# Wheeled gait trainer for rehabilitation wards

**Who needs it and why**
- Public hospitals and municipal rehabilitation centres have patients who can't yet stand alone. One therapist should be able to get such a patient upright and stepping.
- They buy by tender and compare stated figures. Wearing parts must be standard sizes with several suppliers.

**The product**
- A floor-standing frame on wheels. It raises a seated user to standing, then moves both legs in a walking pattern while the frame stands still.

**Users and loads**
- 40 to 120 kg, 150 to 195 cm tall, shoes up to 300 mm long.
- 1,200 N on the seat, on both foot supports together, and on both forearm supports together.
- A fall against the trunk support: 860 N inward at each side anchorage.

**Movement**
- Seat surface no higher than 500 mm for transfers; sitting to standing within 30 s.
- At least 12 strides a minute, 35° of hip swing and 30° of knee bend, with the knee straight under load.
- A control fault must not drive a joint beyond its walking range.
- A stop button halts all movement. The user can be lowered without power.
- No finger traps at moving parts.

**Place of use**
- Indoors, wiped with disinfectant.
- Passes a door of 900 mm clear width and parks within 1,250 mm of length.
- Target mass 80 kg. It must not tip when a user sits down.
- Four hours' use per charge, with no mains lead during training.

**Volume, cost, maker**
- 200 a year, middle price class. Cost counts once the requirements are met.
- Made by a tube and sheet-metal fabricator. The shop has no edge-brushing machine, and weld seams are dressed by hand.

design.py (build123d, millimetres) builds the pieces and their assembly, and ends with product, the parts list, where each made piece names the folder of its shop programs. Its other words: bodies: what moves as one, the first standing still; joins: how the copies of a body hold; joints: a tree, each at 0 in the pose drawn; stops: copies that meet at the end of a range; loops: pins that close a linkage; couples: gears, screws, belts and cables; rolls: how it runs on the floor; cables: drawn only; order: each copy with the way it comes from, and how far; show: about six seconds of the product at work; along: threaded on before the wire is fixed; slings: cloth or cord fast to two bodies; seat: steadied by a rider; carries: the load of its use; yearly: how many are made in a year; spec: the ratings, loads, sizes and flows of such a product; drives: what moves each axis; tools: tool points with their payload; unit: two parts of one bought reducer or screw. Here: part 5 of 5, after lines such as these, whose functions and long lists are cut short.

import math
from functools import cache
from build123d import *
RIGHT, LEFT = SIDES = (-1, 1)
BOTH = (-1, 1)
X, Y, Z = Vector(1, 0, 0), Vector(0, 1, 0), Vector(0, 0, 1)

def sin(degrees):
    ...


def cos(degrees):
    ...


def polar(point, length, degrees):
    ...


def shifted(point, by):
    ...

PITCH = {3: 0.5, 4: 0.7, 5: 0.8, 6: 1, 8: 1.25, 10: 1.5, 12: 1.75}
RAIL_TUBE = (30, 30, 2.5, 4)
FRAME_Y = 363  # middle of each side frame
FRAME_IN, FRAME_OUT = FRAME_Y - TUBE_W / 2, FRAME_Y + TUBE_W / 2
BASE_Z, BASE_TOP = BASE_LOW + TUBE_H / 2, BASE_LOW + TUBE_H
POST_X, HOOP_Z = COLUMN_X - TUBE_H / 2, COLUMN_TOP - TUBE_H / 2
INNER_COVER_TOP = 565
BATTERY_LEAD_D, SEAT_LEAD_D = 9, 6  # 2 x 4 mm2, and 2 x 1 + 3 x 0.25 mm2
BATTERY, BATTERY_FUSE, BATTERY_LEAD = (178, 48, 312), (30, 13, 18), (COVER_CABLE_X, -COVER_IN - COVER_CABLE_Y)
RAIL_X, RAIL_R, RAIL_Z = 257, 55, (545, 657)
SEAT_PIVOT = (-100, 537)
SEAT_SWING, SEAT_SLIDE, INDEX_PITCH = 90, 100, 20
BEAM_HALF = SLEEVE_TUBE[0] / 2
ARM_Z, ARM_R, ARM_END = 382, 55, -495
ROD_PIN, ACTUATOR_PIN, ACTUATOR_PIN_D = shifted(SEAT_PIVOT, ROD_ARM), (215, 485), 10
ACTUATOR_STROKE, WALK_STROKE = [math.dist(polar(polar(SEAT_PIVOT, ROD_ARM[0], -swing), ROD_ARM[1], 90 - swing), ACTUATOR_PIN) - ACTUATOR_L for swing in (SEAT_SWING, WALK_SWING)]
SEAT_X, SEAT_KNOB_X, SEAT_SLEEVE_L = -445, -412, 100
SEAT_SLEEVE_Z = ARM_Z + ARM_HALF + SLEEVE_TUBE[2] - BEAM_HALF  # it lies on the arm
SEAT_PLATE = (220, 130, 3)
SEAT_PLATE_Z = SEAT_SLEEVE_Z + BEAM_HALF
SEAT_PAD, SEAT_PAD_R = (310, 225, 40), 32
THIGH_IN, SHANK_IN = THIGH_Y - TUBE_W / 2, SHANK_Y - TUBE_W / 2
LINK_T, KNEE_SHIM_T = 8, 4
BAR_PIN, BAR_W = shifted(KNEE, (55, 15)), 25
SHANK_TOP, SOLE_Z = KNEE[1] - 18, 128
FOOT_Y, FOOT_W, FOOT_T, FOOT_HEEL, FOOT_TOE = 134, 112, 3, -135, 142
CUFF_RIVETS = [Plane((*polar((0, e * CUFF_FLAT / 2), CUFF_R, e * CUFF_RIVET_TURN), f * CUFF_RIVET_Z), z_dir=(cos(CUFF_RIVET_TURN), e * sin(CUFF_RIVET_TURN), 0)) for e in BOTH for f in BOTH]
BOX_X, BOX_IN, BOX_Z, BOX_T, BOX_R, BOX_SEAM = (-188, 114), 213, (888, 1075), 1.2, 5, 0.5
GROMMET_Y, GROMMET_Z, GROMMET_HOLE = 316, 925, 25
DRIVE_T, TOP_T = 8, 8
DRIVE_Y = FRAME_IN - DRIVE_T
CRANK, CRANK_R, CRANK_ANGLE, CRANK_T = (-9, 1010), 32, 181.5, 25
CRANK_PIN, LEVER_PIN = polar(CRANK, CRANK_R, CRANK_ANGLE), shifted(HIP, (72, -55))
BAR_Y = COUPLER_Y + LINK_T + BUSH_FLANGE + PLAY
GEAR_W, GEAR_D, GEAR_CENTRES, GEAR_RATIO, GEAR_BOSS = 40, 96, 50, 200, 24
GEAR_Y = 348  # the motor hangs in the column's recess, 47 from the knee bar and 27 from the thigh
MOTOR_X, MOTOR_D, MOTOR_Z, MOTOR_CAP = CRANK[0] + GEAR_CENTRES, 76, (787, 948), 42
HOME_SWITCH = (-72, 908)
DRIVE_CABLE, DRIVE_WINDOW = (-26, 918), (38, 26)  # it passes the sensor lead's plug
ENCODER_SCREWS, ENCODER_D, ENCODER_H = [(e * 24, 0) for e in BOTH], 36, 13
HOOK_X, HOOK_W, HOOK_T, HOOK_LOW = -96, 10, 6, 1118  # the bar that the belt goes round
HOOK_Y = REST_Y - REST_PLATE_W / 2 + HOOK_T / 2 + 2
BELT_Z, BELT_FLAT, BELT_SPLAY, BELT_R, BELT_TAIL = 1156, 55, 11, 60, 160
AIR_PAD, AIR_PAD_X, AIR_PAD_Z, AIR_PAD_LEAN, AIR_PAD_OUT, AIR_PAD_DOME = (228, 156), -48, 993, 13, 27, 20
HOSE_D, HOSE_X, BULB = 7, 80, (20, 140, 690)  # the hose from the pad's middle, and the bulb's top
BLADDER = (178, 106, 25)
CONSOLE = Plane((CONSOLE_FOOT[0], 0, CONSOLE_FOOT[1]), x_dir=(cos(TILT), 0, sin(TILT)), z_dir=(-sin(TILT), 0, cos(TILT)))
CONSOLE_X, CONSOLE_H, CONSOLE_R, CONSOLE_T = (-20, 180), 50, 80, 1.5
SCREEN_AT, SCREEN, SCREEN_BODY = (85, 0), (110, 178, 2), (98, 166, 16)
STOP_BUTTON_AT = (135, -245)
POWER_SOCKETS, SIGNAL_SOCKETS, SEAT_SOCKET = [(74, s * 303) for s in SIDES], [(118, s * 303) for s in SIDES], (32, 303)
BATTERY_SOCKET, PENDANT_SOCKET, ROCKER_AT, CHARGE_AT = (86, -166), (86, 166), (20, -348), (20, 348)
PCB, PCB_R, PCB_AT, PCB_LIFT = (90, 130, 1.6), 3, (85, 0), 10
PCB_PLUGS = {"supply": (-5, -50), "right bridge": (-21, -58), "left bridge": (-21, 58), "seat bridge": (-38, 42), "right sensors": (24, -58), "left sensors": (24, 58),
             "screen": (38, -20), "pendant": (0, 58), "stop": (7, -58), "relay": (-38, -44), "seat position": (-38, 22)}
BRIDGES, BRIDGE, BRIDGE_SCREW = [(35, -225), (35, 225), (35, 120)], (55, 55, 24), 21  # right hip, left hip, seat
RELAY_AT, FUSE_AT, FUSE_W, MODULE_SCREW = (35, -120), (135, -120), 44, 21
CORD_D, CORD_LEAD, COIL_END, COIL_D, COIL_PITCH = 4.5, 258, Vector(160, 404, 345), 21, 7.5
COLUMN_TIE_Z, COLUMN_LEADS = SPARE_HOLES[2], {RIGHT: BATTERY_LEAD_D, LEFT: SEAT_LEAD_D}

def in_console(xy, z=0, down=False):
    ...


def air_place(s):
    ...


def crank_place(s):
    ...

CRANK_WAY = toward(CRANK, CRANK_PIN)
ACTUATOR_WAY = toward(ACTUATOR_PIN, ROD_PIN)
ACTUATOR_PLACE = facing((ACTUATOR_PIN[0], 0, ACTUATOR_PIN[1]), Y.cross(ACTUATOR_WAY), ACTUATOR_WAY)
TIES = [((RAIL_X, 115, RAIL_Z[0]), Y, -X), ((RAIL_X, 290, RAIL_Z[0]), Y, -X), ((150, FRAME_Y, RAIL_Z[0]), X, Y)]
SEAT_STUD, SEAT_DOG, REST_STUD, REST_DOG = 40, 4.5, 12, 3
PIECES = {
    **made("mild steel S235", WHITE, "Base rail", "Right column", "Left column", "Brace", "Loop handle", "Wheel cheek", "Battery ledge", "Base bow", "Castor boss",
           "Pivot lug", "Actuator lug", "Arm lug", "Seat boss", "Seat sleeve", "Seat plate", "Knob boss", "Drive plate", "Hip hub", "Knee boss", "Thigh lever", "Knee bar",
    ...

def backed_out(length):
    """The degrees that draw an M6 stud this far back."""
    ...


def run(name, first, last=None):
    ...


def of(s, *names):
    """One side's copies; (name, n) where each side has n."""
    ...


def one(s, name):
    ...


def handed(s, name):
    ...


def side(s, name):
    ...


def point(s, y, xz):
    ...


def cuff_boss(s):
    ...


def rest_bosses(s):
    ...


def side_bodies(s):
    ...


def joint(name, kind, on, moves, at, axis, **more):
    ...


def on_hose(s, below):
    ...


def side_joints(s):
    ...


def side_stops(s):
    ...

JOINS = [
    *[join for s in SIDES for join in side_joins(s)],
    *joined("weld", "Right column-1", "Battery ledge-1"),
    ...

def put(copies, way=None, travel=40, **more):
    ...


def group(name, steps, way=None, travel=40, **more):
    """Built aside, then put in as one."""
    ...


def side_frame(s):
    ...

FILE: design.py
def hip_drive(s):
    inside, outside = -s * Y, s * Y
    crank = [put(of(s, "Crank")), put(of(s, "Crank pin"), outside, 50)]
    gear_motor = [handed(s, "reducer case"), *of(s, "Reducer output", "Motor stator", "Motor rotor", "Motor brake", "Motor cap", ("Motor cap screw", 2))]
    steps = [
        put(of(s, "Drive plate")), put(of(s, "Top plate"), inside),
        put(of(s, "Hip shaft"), inside), put(of(s, ("Shaft screw", 4)), inside, 30),
        put(gear_motor, inside, 170), put(of(s, ("Reducer screw", 4)), inside, 30),
        put(of(s, "Magnet carrier", "Encoder magnet"), outside, 25), put(of(s, "Crank encoder"), outside, 20), put(of(s, ("Encoder screw", 2)), outside, 20),
        put(of(s, "Crank key"), CRANK_WAY, 10), *group(side(s, "crank"), crank, inside, 30), put(of(s, "Pinch screw"), crank_place(s).y_axis.direction, 45),
        put(of(s, "Home switch"), outside, 60), *[put(nut, way, 45) for nut, way in zip(of(s, ("Home switch nut", 2)), (inside, outside))],
        put(of(s, ("Stop post", 2)), inside), put(of(s, ("Stop rubber", 2)), inside, 30), put(of(s, ("Stop screw", 2)), inside, 70),
    ]
    return [*group(side(s, "hip drive"), steps, inside, 70), put(of(s, ("Drive bolt", 4)), outside, 70)]


def leg(s):
    inside, outside = -s * Y, s * Y
    bar_bushes, knee_bushes = (of(s, (name, 2)) for name in ("Bar bush", "Knee bush"))
    bearings = list(zip(of(s, ("Hip bearing inner", 2)), of(s, ("Hip bearing outer", 2))))
    bar = [put(of(s, "Knee bar")), put(bar_bushes[0], outside, 15), put(bar_bushes[1], inside, 15)]
    coupler = [put(of(s, "Coupler")), put(of(s, "Coupler bush"), outside, 15)]
    thigh = [
        put(of(s, "Thigh")), put(of(s, "Hip hub"), Z), put(of(s, "Knee boss"), -Z), put(of(s, "Thigh lever"), inside),
        put(of(s, "Lever bush"), outside, 15), put(knee_bushes[0], -Y, 15), put(knee_bushes[1], Y, 15),
        put(bearings[0], outside, 20), put(of(s, "Bearing spacer"), inside, 80), put(bearings[1], inside, 20),
    ]
    cuff_arm = [put(of(s, "Cuff sleeve")), put(of(s, "Cuff arm"), inside)]
    foot = [
        put(of(s, "Foot bracket")), put(of(s, "Foot tube"), Z), put(of(s, "Foot plate"), Z), put(of(s, ("Foot screw", 3)), Z, 20),
        put(of(s, "Heel strap"), in_place="threaded"), put(of(s, "Toe strap"), in_place="threaded"), put(of(s, "Clamp strip"), Z, 190),
    ]
    rivets = [put(copy, way * seat.z_dir, 20) for name, way in (("Cuff washer", -1), ("Cuff rivet", 1)) for copy, seat in zip(of(s, (name, 4)), CUFF_RIVETS)]
    cuff = [
        put(of(s, "Cuff plate")), put(cuff_boss(s), X, 20), put(of(s, "Cuff cloth"), -X), *rivets, put(of(s, "Cuff foam"), Z, 150),
        put(of(s, "Buckle socket", "Buckle plug"), -X, 20), put(of(s, "Cuff strap"), in_place="threaded"),
    ]
    shank = [
        put(of(s, "Shank")), put(of(s, "Shank plug"), Z, 55), put(of(s, "Plunger boss"), X, 15),
        *group(side(s, "cuff arm"), cuff_arm, Z, 130), put(of(s, "Cuff lever"), -X, 50), put(of(s, "Clamp spacer"), X, 40), put(of(s, "Clamp nut"), X, 25),
        *group(side(s, "foot"), foot, -Z, 190), put(of(s, "Foot lever"), -X, 25), put(of(s, "Plunger body", "Plunger pin"), X, 25),
        put(handed(s, "knee plate"), inside, 20), put(of(s, "Knee shim"), outside, 20), put(of(s, "Outer knee plate"), outside, 20),
        put(of(s, ("Shank bolt", 2)), inside, 90), put(of(s, ("Shank nut", 2)), outside, 20), put(of(s, "Bar sleeve"), outside, 25), put(of(s, "Bar screw"), inside, 50),
    ]
    limb = [
        *group(side(s, "thigh"), thigh), *group(side(s, "shank"), shank, -Z, 70),
        put(of(s, "Knee screw"), inside, 100), put(of(s, "Knee washer"), outside, 20), put(of(s, "Knee nut"), outside, 20),
    ]
    return [
        *group(side(s, "knee bar"), bar, inside, 30), *group(side(s, "coupler"), coupler, inside, 30), put(of(s, "Circlip"), inside, 15),
        *group(side(s, "leg"), limb, inside, 110), put(of(s, "End washer"), inside, 15), put(of(s, "End screw"), inside, 30),
        put(of(s, "Coupler pin"), inside, 20), put(of(s, "Coupler screw"), inside, 30), put(of(s, "Bar washer"), outside, 20), put(of(s, "Bar nut"), outside, 20),
        *group(side(s, "cuff"), cuff, Z, 140), put(of(s, "Wing knob"), X, 20),
    ]


def cushion(name, board, nuts, foam, cover):
    return group(name, [put(board), put(nuts, Z, 15), put(foam, Z, 20), put(cover, Z, 70)], Z, 30)


def upper_side(s):
    inside, outside = -s * Y, s * Y
    cover = [put(handed(s, "hip cover")), put(of(s, ("Cover nut", 2)), inside, 10)]
    base = [put(of(s, "Rest base")), put(of(s, ("Rest sleeve", 2)), Z, 70), put(rest_bosses(s), inside, 15)]
    rest = [
        put(of(s, "Rest plate")), put(of(s, ("Rest post", 2)), -Z), put(of(s, "Belt hook"), -Z), put(of(s, "Grip tube"), Z), put(of(s, "Upright grip"), Z, 140),
        *cushion(side(s, "cushion"), of(s, "Rest board"), of(s, ("Rest tee nut", 4)), of(s, "Rest foam"), of(s, "Rest cover")), put(of(s, ("Rest pad screw", 4)), -Z, 20),
    ]
    air = [put(of(s, "Air pad face")), put(of(s, "Air bladder"), air_place(s).z_axis.direction), put(of(s, "Air pad back"), air_place(s).z_axis.direction)]
    return [
        *group(side(s, "hip cover"), cover, inside, 140), put(of(s, ("Hip cover screw", 2)), outside, 20), put(of(s, "Grommet"), X, 15),
        put(of(s, "Inner brush"), -Z, 12), put(of(s, "Outer brush"), -Z, 12),
        *group(side(s, "rest base"), base, Z, 70), put(of(s, ("Rest base screw", 4)), Z, 20),
        *group(side(s, "rest"), rest, Z, 230), put(of(s, ("Rest stop screw", 2)), outside, 15), put(of(s, ("Rest knob", 2)), inside, 60),
        *group(side(s, "air pad"), air, inside, 30), put(of(s, "Squeeze bulb"), -Z, 10),
    ]


def front_handle(s):
    handle = [put(of(s, "Handle flange")), put(of(s, "Front handle"), CONSOLE.x_dir), put(of(s, "Handle grip"), along=one(s, "Front handle"))]
    return [put(of(s, ("Rivet nut", 4)), CONSOLE.x_dir, 15), *group(side(s, "handle"), handle, CONSOLE.x_dir), put(of(s, ("Handle screw", 4)), CONSOLE.x_dir, 60)]


def pinned(pin, first):
    return [put(pin, Y, 60), *[put(f"{name}-{first + k}", e * Y, 20) for k, e in enumerate(BOTH) for name in ("Pin washer", "Pin screw")]]


def seat_steps():
    beam = [put("Seat beam-1"), put("Beam plate-1", X), put("Beam strut-1", Z, 60), *[put(of(s, name), way) for s in SIDES for name, way in (("Pivot lug", s * Y), ("Actuator lug", -Z))]]
    arm = [put("Seat arm-1"), put("Seat boss-1", Y), *[put(of(s, name), s * Y, 20) for name in ("Arm lug", "Seat bush") for s in SIDES], put("Arm plug-1", -X, 20)]
    seat = [put("Seat sleeve-1"), put("Knob boss-1", -Z, 15), put("Seat plate-1", Z), *cushion("seat cushion", "Seat board-1", run("Seat tee nut", 1, 4), "Seat foam-1", "Seat cover-1"), put(run("Seat screw", 1, 4), -Z, 20)]
    return [
        *group("seat beam", beam, -X), put(run("Beam bolt", 1, 8), X, 55), put(run("Beam nut", 1, 8), -X, 20),
        *group("seat arm", arm, -X, 60), *pinned("Seat pin-1", 1),
        put(["Actuator housing-1", "Actuator tube-1", "Actuator rod-1", "Lowering ring-1"], -Z, 60), *pinned("Actuator pin-1", 3), *pinned("Actuator pin-2", 5),
        *group("seat", seat, -X, 220), put("Seat knob-1", -Z, 50),
    ]


def console_steps():
    up, down = CONSOLE.z_dir, -CONSOLE.z_dir

    def cheek(s):
        return group(side(s, "cheek"), [put(of(s, "Cheek face")), put(of(s, ("Cheek spacer", 2)), -X), put(of(s, "Inner cheek"), -s * Y)], -s * Y, 60)

    panel = [
        put("Console panel-1"), put(run("Standoff", 1, 4), down, 15), put("Controller board-1", up), put(run("Board screw", 1, 4), up, 15),
        put(run("Motor bridge", 1, 3) + ["Power relay-1", "Fuse holder-1"], up), put(run("Module screw", 1, 10), down, 15),
        put(["Battery socket-1", "Seat socket-1", "Pendant socket-1", *run("Power socket", 1, 2), *run("Signal socket", 1, 2)], up, 20), put("Dust cap-1", down, 20),
        put(["Battery socket nut-1", *run("Power socket nut", 1, 2), *run("Signal socket nut", 1, 4)], down, 20),
        put(["Power switch-1", "Charge socket-1"], down, 25), put("Charge socket nut-1", up, 20),
    ]
    shell = [
        put("Console top-1"), put("Console rim-1", down), put("Console back-1", down, 60), put(run("Panel tab", 1, 8), down, 15), *cheek(RIGHT), *cheek(LEFT),
        put(["Touch screen-1", "Screen glass-1"], up, 25), put(["Stop button body-1", "Stop button head-1"], up, 45), put("Stop button nut-1", down, 45),
        *group("panel", panel, down, 45), put(run("Panel screw", 1, 8), down, 15),
    ]
    return [*group("console", shell, X, 60), put(run("Console bolt", 1, 4), X, 85), *[put(of(s, ("Console nut", 2)), path=[-15 * X, s * 60 * Y]) for s in SIDES]]


def trunk_pad(k, out):
    return group(f"trunk pad {k}", [put(f"Trunk cloth-{k}"), put(f"Trunk foam-{k}", -out), put(run("Belt loop", 2 * k - 1, 2 * k), out, 15)], Z, 250)


def covers(s):
    return [put(of(s, "Inner cover"), -s * Y, 55), put(of(s, ("Inner cover screw", 4)), -s * Y, 15)]


RAILS = [put("Front rail-1"), put("Centre post-1", Z), put("Front rail-2", Z), put(run("Rail plate", 1, 2), -X)]
ORDER = [
    put("Base bow-1"), *side_frame(RIGHT), *side_frame(LEFT),
    *group("front rails", RAILS, X), put(run("Column sleeve", 1, 10), -X, 30), put(run("Rail bolt", 1, 6), X, 50), put(run("Rail nut", 1, 6), -X, 20),
    put("Battery-1", Y, 60), *covers(RIGHT), *covers(LEFT), put("Battery grommet-1", Z, 10), *front_handle(RIGHT), *front_handle(LEFT), *console_steps(),
    *hip_drive(RIGHT), *hip_drive(LEFT), *leg(RIGHT), *leg(LEFT), *seat_steps(), *upper_side(RIGHT), *upper_side(LEFT),
    put([*run("Power plug", 1, 2), *run("Signal plug", 1, 2), "Seat plug-1", "Battery plug-1", "Pendant plug-1"], -CONSOLE.z_dir, 20),
    put([*run("Cable tie", 1, 3), "Column tie-1", "Battery tie-1"], in_place="tied"),
    *[step for s in SIDES for step in (put(of(s, "Outer cover"), s * Y), put(of(s, ("Outer cover screw", 8)), s * Y, 15))],
    *trunk_pad(1, X), *trunk_pad(2, -X), put(["Buckle socket-3", "Buckle plug-3"], -X, 15), put("Trunk belt-1", in_place="threaded"),
    put(["Pendant-1", "Pendant coil-1", *run("Pendant key", 1, 10)], Y, 20),
]


def cable(d, finish, points, bodies=()):
    """Through the points, at each along the mean of the ways in and out."""
    points = [Vector(p) for p in points]
    ways = [((b - p).normalized() if b != p else Vector()) + ((p - a).normalized() if a != p else Vector()) for a, p, b in zip(points[:1] + points, points, points[1:] + points[-1:])]
    return {"d": d, "finish": finish, "through": [[dict(bodies).get(k, "frame"), list(p), list(way.normalized())] for k, (p, way) in enumerate(zip(points, ways))]}


def under(xy, z):
    return in_console(xy, z).position


def plug_tail(xy, length=44):
    return [under(xy, CONSOLE_T - length), under(xy, CONSOLE_T - length - 25)]


def up_column(s):
    """A lead's way through the column's tie, past the motor and out by the hip box's grommet."""
    mouth = through_grommet(s, 4, -2.5)[::-1]
    (x, y, z), r = mouth[0], 30
    turn = [(x - r * sin(a), y, z - r + r * cos(a)) for a in (90, 45)]
    return [*[(POST_X, s * (FRAME_IN - COLUMN_LEADS[s] / 2 - 1), COLUMN_TIE_Z + e * 12) for e in BOTH], (x - r + 4, y, 850), *turn, *mouth]


def through_grommet(s, dy, dz):
    return [(BOX_X[1] + x, s * (GROMMET_Y + dy), GROMMET_Z + dz) for x in (22, -2)]


def side_cables(s):
    k, black = s == LEFT, "black rubber"
    motor, encoder_y = polar((MOTOR_X, GEAR_Y), MOTOR_D / 2 - 1, -45), GEAR_Y + GEAR_BOSS + 8

    def into_encoder(e):
        return [point(s, encoder_y, shifted(CRANK, (e * 6, -below))) for below in (40, ENCODER_D / 2 - 2)]

    return [
        cable(7, black, [*plug_tail(POWER_SOCKETS[k]), (240, s * 300, 905), (190, s * 305, 890), *through_grommet(s, -4, -3.5), (90, s * 312, 922), point(s, motor[1], (motor[0], 922))]),
        cable(4, black, [*plug_tail(SIGNAL_SOCKETS[k]), (285, s * 302, 915), (215, s * 312, 878), *through_grommet(s, -2, 5), (85, s * 307, 931), (MOTOR_X, s * 303, 928), (-5, s * 308, 921),
                         point(s, DRIVE_Y + DRIVE_T / 2, DRIVE_CABLE), (-22, s * 362, 926), (-8, s * 378, 948), *into_encoder(1)]),
        cable(3, black, [point(s, FRAME_IN + 10, HOME_SWITCH), point(s, FRAME_IN + 24, shifted(HOME_SWITCH, (4, 4))), (-36, s * 378, 940), *into_encoder(-1)]),
        # No lead, but the air hose, 4 mm in the bore: from the bladder through an unsewn gap in the pad's seam to the bulb
        cable(HOSE_D, black, [*[on_hose(s, below) for below in (BLADDER[1] / 2, AIR_PAD[1] / 2, AIR_PAD[1] / 2 + 15)], (28, s * 156, 850), *[(BULB[0], s * BULB[1], BULB[2] + z) for z in (50, 0)]],
              {4: side(s, "bulb"), 5: side(s, "bulb")}),
        wire(5, shifted(BRIDGES[k], (0, s * 27)), 8, POWER_SOCKETS[k], 11, 26),
        wire(3, *board_plug(side(s, "sensors")), SIGNAL_SOCKETS[k], 11, 30),
        wire(3, *board_plug(side(s, "bridge")), shifted(BRIDGES[k], (22, 0)), 22, 36),
    ]


def board_plug(name, along=0):
    return shifted(shifted(PCB_AT, PCB_PLUGS[name]), (along, 0)), PCB_LIFT + PCB[2]


def wire(d, a, a_z, b, b_z, top, via=None):
    """A lead inside the console, arched to the height top."""
    between = via or [(a[0] + (b[0] - a[0]) * f, a[1] + (b[1] - a[1]) * f) for f in (0.25, 0.75)]
    return cable(d, "red rubber" if d > 3 else "grey rubber", [under(a, a_z), *[under(p, top) for p in between], under(b, b_z)])


# Supply rails:
#   24 V battery, 25 Ah, 40 A (37.3 A at both hips' peak): 40 A fuse on the pack > 2 x 4 mm2 lead > M23 socket (45 A) > power relay (60 A), and the fuse holder's first bus.
#   24 V motor rail: power relay > the fuse holder's second bus > a fuse for each bridge (30 A): 20 A for each hip, 5 A for the seat.
#   24 V control, 0.5 A: first bus > 2 A fuse > rocker switch > controller board J1; it feeds the home switches and the relay's coil.
#   24 V charge, 3 A: charge socket > 5 A fuse > first bus.
#   5 V, 1 A: the board's converter > microcontroller, screen, angle sensors, seat potentiometer, pendant and the bridges' logic.
# Loads and inputs:
#   Hip motor (10.5 A, 18 A peak) and its brake (0.4 A), each side: bridge 1 or 2 > M20 socket, 4 pins (25 A) > 7 mm lead, 2 x 1.5 + 2 x 0.25 mm2 > grommet > motor.
#   Crank encoder and home switch, each side: 4 mm lead > drive plate's window > grommet > GX16 socket, 7 pins > board J5 or J6.
#   Seat actuator (5 A) and its potentiometer: bridge 3 and board J12 > GX16 socket, 5 pins > 6 mm lead down the left column and along the lower rail.
#   Bridges: board J2, J3, J4 (two PWM lines and current sense). Screen: J7. Pendant: GX16 socket, 4 pins > J8.
#   Stop button: J9, in series with the relay's coil (J10); it cuts all three drives, and the brakes close.
# Interlock: the cranks run only while the potentiometer reads WALK_SWING, and the seat moves only while both encoders read the legs upright.
# Without power the actuator's ring lets the seat down, and each motor's brake is released through the hole in its cap.
GREY_CORD = "#d8d6cf rubber"
TIE_Z = RAIL_Z[0] - RAIL_TUBE[1] / 2 - SEAT_LEAD_D / 2 - 1
CABLES = [
    *side_cables(RIGHT), *side_cables(LEFT),
    cable(BATTERY_LEAD_D, "black rubber", [*[(*BATTERY_LEAD, z) for z in (BASE_TOP + BATTERY[2] + BATTERY_FUSE[2], INNER_COVER_TOP - 30, INNER_COVER_TOP + 20)], (78, -341, 645), (94, -331, 700),
                                           *up_column(RIGHT), (205, -285, 895), (262, -215, 890), *plug_tail(BATTERY_SOCKET, 68)[::-1]]),
    # The actuator's lead leaves it between the cuffs, and turns outward only under the rail, beyond their swing
    cable(SEAT_LEAD_D, "black rubber", [(ACTUATOR_PLACE * Pos(29, 0, -20)).position, (215, 0, 460), (248, 10, 476), (RAIL_X, 50, 512), (RAIL_X, TIES[0][0][1], TIE_Z), (268, 200, 503), (RAIL_X, TIES[1][0][1], TIE_Z),
                                        (235, 348, 522), (175, FRAME_Y, TIE_Z), (TIES[2][0][0], FRAME_Y, TIE_Z), (130, 340, TIE_Z), (110, 331, 560), (103, 333, 640),
                                        *up_column(LEFT), (175, 315, 900), (215, 302, 910), *plug_tail(SEAT_SOCKET)[::-1]], {0: "actuator"}),
    cable(CORD_D, GREY_CORD, [COIL_END, COIL_END - 18 * Z, (140, 405, 310), (108, 404, 345), (60, 398, 420), (62, 400, 540), (120, 424, 690), (185, 385, 755), (262, 275, 850), (268, 230, 960),
                              under(shifted(PENDANT_SOCKET, (0, 48)), -26), under(shifted(PENDANT_SOCKET, (0, 30)), -23.5)]),
    wire(6, BATTERY_SOCKET, 11, shifted(RELAY_AT, (15, -8)), 22, 20),
    wire(4, shifted(RELAY_AT, (15, 0)), 24, shifted(FUSE_AT, (-FUSE_W / 2, 0)), 18, 24),
    wire(6, shifted(RELAY_AT, (15, 8)), 24, shifted(FUSE_AT, (-FUSE_W / 2, 8)), 18, 26),
    wire(5, shifted(FUSE_AT, (0, -15)), 16, shifted(BRIDGES[0], (27, 0)), 8, 16, [(130, -175), (105, -215)]),
    wire(5, shifted(FUSE_AT, (16, 15)), 16, shifted(BRIDGES[1], (27, 0)), 8, 16, [(152, -50), (152, 150), (115, 215)]),
    wire(4, shifted(FUSE_AT, (8, 15)), 16, shifted(BRIDGES[2], (27, 0)), 8, 16, [(143, -50), (143, 60), (115, 112)]),
    wire(4, shifted(BRIDGES[2], (-22, 10)), 22, SEAT_SOCKET, 11, 38),
    wire(3, *board_plug("seat position"), SEAT_SOCKET, 11, 31, [(47, 75), (40, 260)]),
    wire(3, *board_plug("seat bridge"), shifted(BRIDGES[2], (22, 0)), 22, 28),
    wire(3, *board_plug("pendant"), PENDANT_SOCKET, 11, 26),
    wire(3, *board_plug("screen"), shifted(SCREEN_AT, (30, 20)), CONSOLE_H - SCREEN_BODY[2], 28),
    *[wire(1.2, *board_plug("stop", e * 1.25), shifted(STOP_BUTTON_AT, (e * 4, 9)), 20, 26) for e in BOTH],
    wire(3, *board_plug("relay"), shifted(RELAY_AT, (8, 15)), 24, 27),
    wire(3, shifted(FUSE_AT, (-FUSE_W / 2, -10)), 20, ROCKER_AT, 17, 38),
    wire(3, ROCKER_AT, 17, *board_plug("supply"), 35),
    wire(3, CHARGE_AT, 13, shifted(FUSE_AT, (0, 15)), 20, 28),
]

# 0.64 N m x 200 x 0.6, at 15 rpm. With 600 N on the middle of a foot plate a crank needs 35 N m to drive and 57 to brake; with all 1200 N on one, 70 and 114.
CRANK_RATED, CRANK_PEAK, CRANK_SPEED = 76, 130, 90
MID_FOOT = 5
product = {
    "name": "Wheeled gait rehabilitation exoskeleton frame",
    "yearly": 200,
    "pieces": PIECES,
    "bodies": {
        "frame": ["Base bow-1"],
        **side_bodies(RIGHT),
        **side_bodies(LEFT),
        "seat arm": ["Seat arm-1", "Arm plug-1", "Seat boss-1", "Actuator pin-1", *run("Arm lug", 1, 2), *run("Seat bush", 1, 2), *run("Pin washer", 3, 4), *run("Pin screw", 3, 4)],
        "seat": ["Seat sleeve-1", "Seat plate-1", "Knob boss-1", "Seat board-1", "Seat foam-1", "Seat cover-1", *run("Seat tee nut", 1, 4), *run("Seat screw", 1, 4)],
        "seat knob": ["Seat knob-1"],
        "actuator": ["Actuator housing-1", "Actuator tube-1"],
        "actuator rod": ["Actuator rod-1", "Lowering ring-1"],
    },
    "joins": JOINS,
    "joints": [
        *side_joints(RIGHT),
        *side_joints(LEFT),
        joint("seat lift", "slide", "actuator", "actuator rod", point(1, 0, ROD_PIN), ACTUATOR_WAY, range=[0, ACTUATOR_STROKE]),
        joint("actuator swing", "hinge", "frame", "actuator", point(1, 0, ACTUATOR_PIN), Y),
        joint("seat swing", "hinge", "frame", "seat arm", point(1, 0, SEAT_PIVOT), Y, range=[0, SEAT_SWING]),
        joint("seat slide", "slide", "seat arm", "seat", (SEAT_X, 0, ARM_Z), X, range=[0, SEAT_SLIDE], holds_by=["Seat knob-1", "Seat arm-1"], after={"seat knob": backed_out(SEAT_DOG + 0.5)}),
        joint("seat knob", "screw", "seat", "seat knob", (SEAT_KNOB_X, 0, SEAT_SLEEVE_Z - BEAM_HALF), -Z, pitch=PITCH[6], range=[0, backed_out(SEAT_STUD + SEAT_DOG)], comes_out=True),
    ],
    "loops": [
        *[{"between": [side(s, "coupler"), side(s, "thigh")], "at": point(s, THIGH_IN - LINK_T / 2, LEVER_PIN), "axis": Y} for s in SIDES],
        *[{"between": [side(s, "knee bar"), side(s, "shank")], "at": point(s, BAR_Y + LINK_T / 2, BAR_PIN), "axis": Y} for s in SIDES],
        {"between": ["actuator rod", "seat arm"], "at": point(1, 0, ROD_PIN), "axis": Y},
    ],
    "couples": [{"follows": side(s, "rotor"), "drive": side(s, "crank"), "ratio": GEAR_RATIO, "between": of(s, "Motor rotor", "Reducer output"), "unit": True} for s in SIDES],
    "stops": [*side_stops(RIGHT), *side_stops(LEFT), *[{"joint": "seat slide", "at": at, "between": ["Seat knob-1", "Seat arm-1"]} for at in (0, SEAT_SLIDE)]],
    "drives": [
        *[{"joint": side(s, "crank"), "by": of(s, "Motor stator", "Motor rotor"), "rated": CRANK_RATED, "peak": CRANK_PEAK, "speed": CRANK_SPEED, "brake": True} for s in SIDES],
        {"joint": "seat lift", "by": ["Actuator housing-1", "Actuator rod-1"], "rated": 8000, "peak": 8000, "speed": 4},
    ],
    "tools": [
        *[{"on": one(s, "Foot plate"), "at": point(s, FOOT_Y, (MID_FOOT, SOLE_Z + FOOT_T)), "payload_kg": 60} for s in SIDES],  # the 120 kg user stands on the two
        {"on": "Seat cover-1", "at": [SEAT_X, 0, SEAT_PLATE_Z + SEAT_PLATE[2] + SEAT_PAD[2]], "payload_kg": 120},
    ],
    "slings": [["Trunk belt-1", "right rest", "left rest"]],
    "rolls": {"along": X, "wheels": [[side(s, wheel), one(s, tyre)] for s in SIDES for wheel, tyre in (("front wheel", "Front wheel"), ("rear wheel", "Castor wheel"))]},
    "cables": CABLES,
    "order": ORDER,
    "show": [
        {"move": {"seat lift": ACTUATOR_STROKE}, "seconds": 1.8},
        {"move": {"seat lift": WALK_STROKE}, "seconds": 0.5},
        {"move": {"right crank": 180}, "seconds": 0.8},
        {"move": {"right crank": 900, "left crank": 720}, "seconds": 4, "steady": True},
    ],
    "carries": [{"on": ["Seat cover-1"], "newtons": 1200}, {"on": run("Foot plate", 1, 2), "newtons": 1200}, {"on": run("Rest cover", 1, 2), "newtons": 1200}],
    "spec": {
        "grams": 80000, "volts": 24, "watts": 110, "run_hours": 4,
        "loads": [{"on": one(s, "Belt hook"), "newtons": 860, "way": -s * Y, "at": point(s, HOOK_Y, (HOOK_X, BELT_Z))} for s in SIDES],  # a 600 N fall into the belt
    },
}
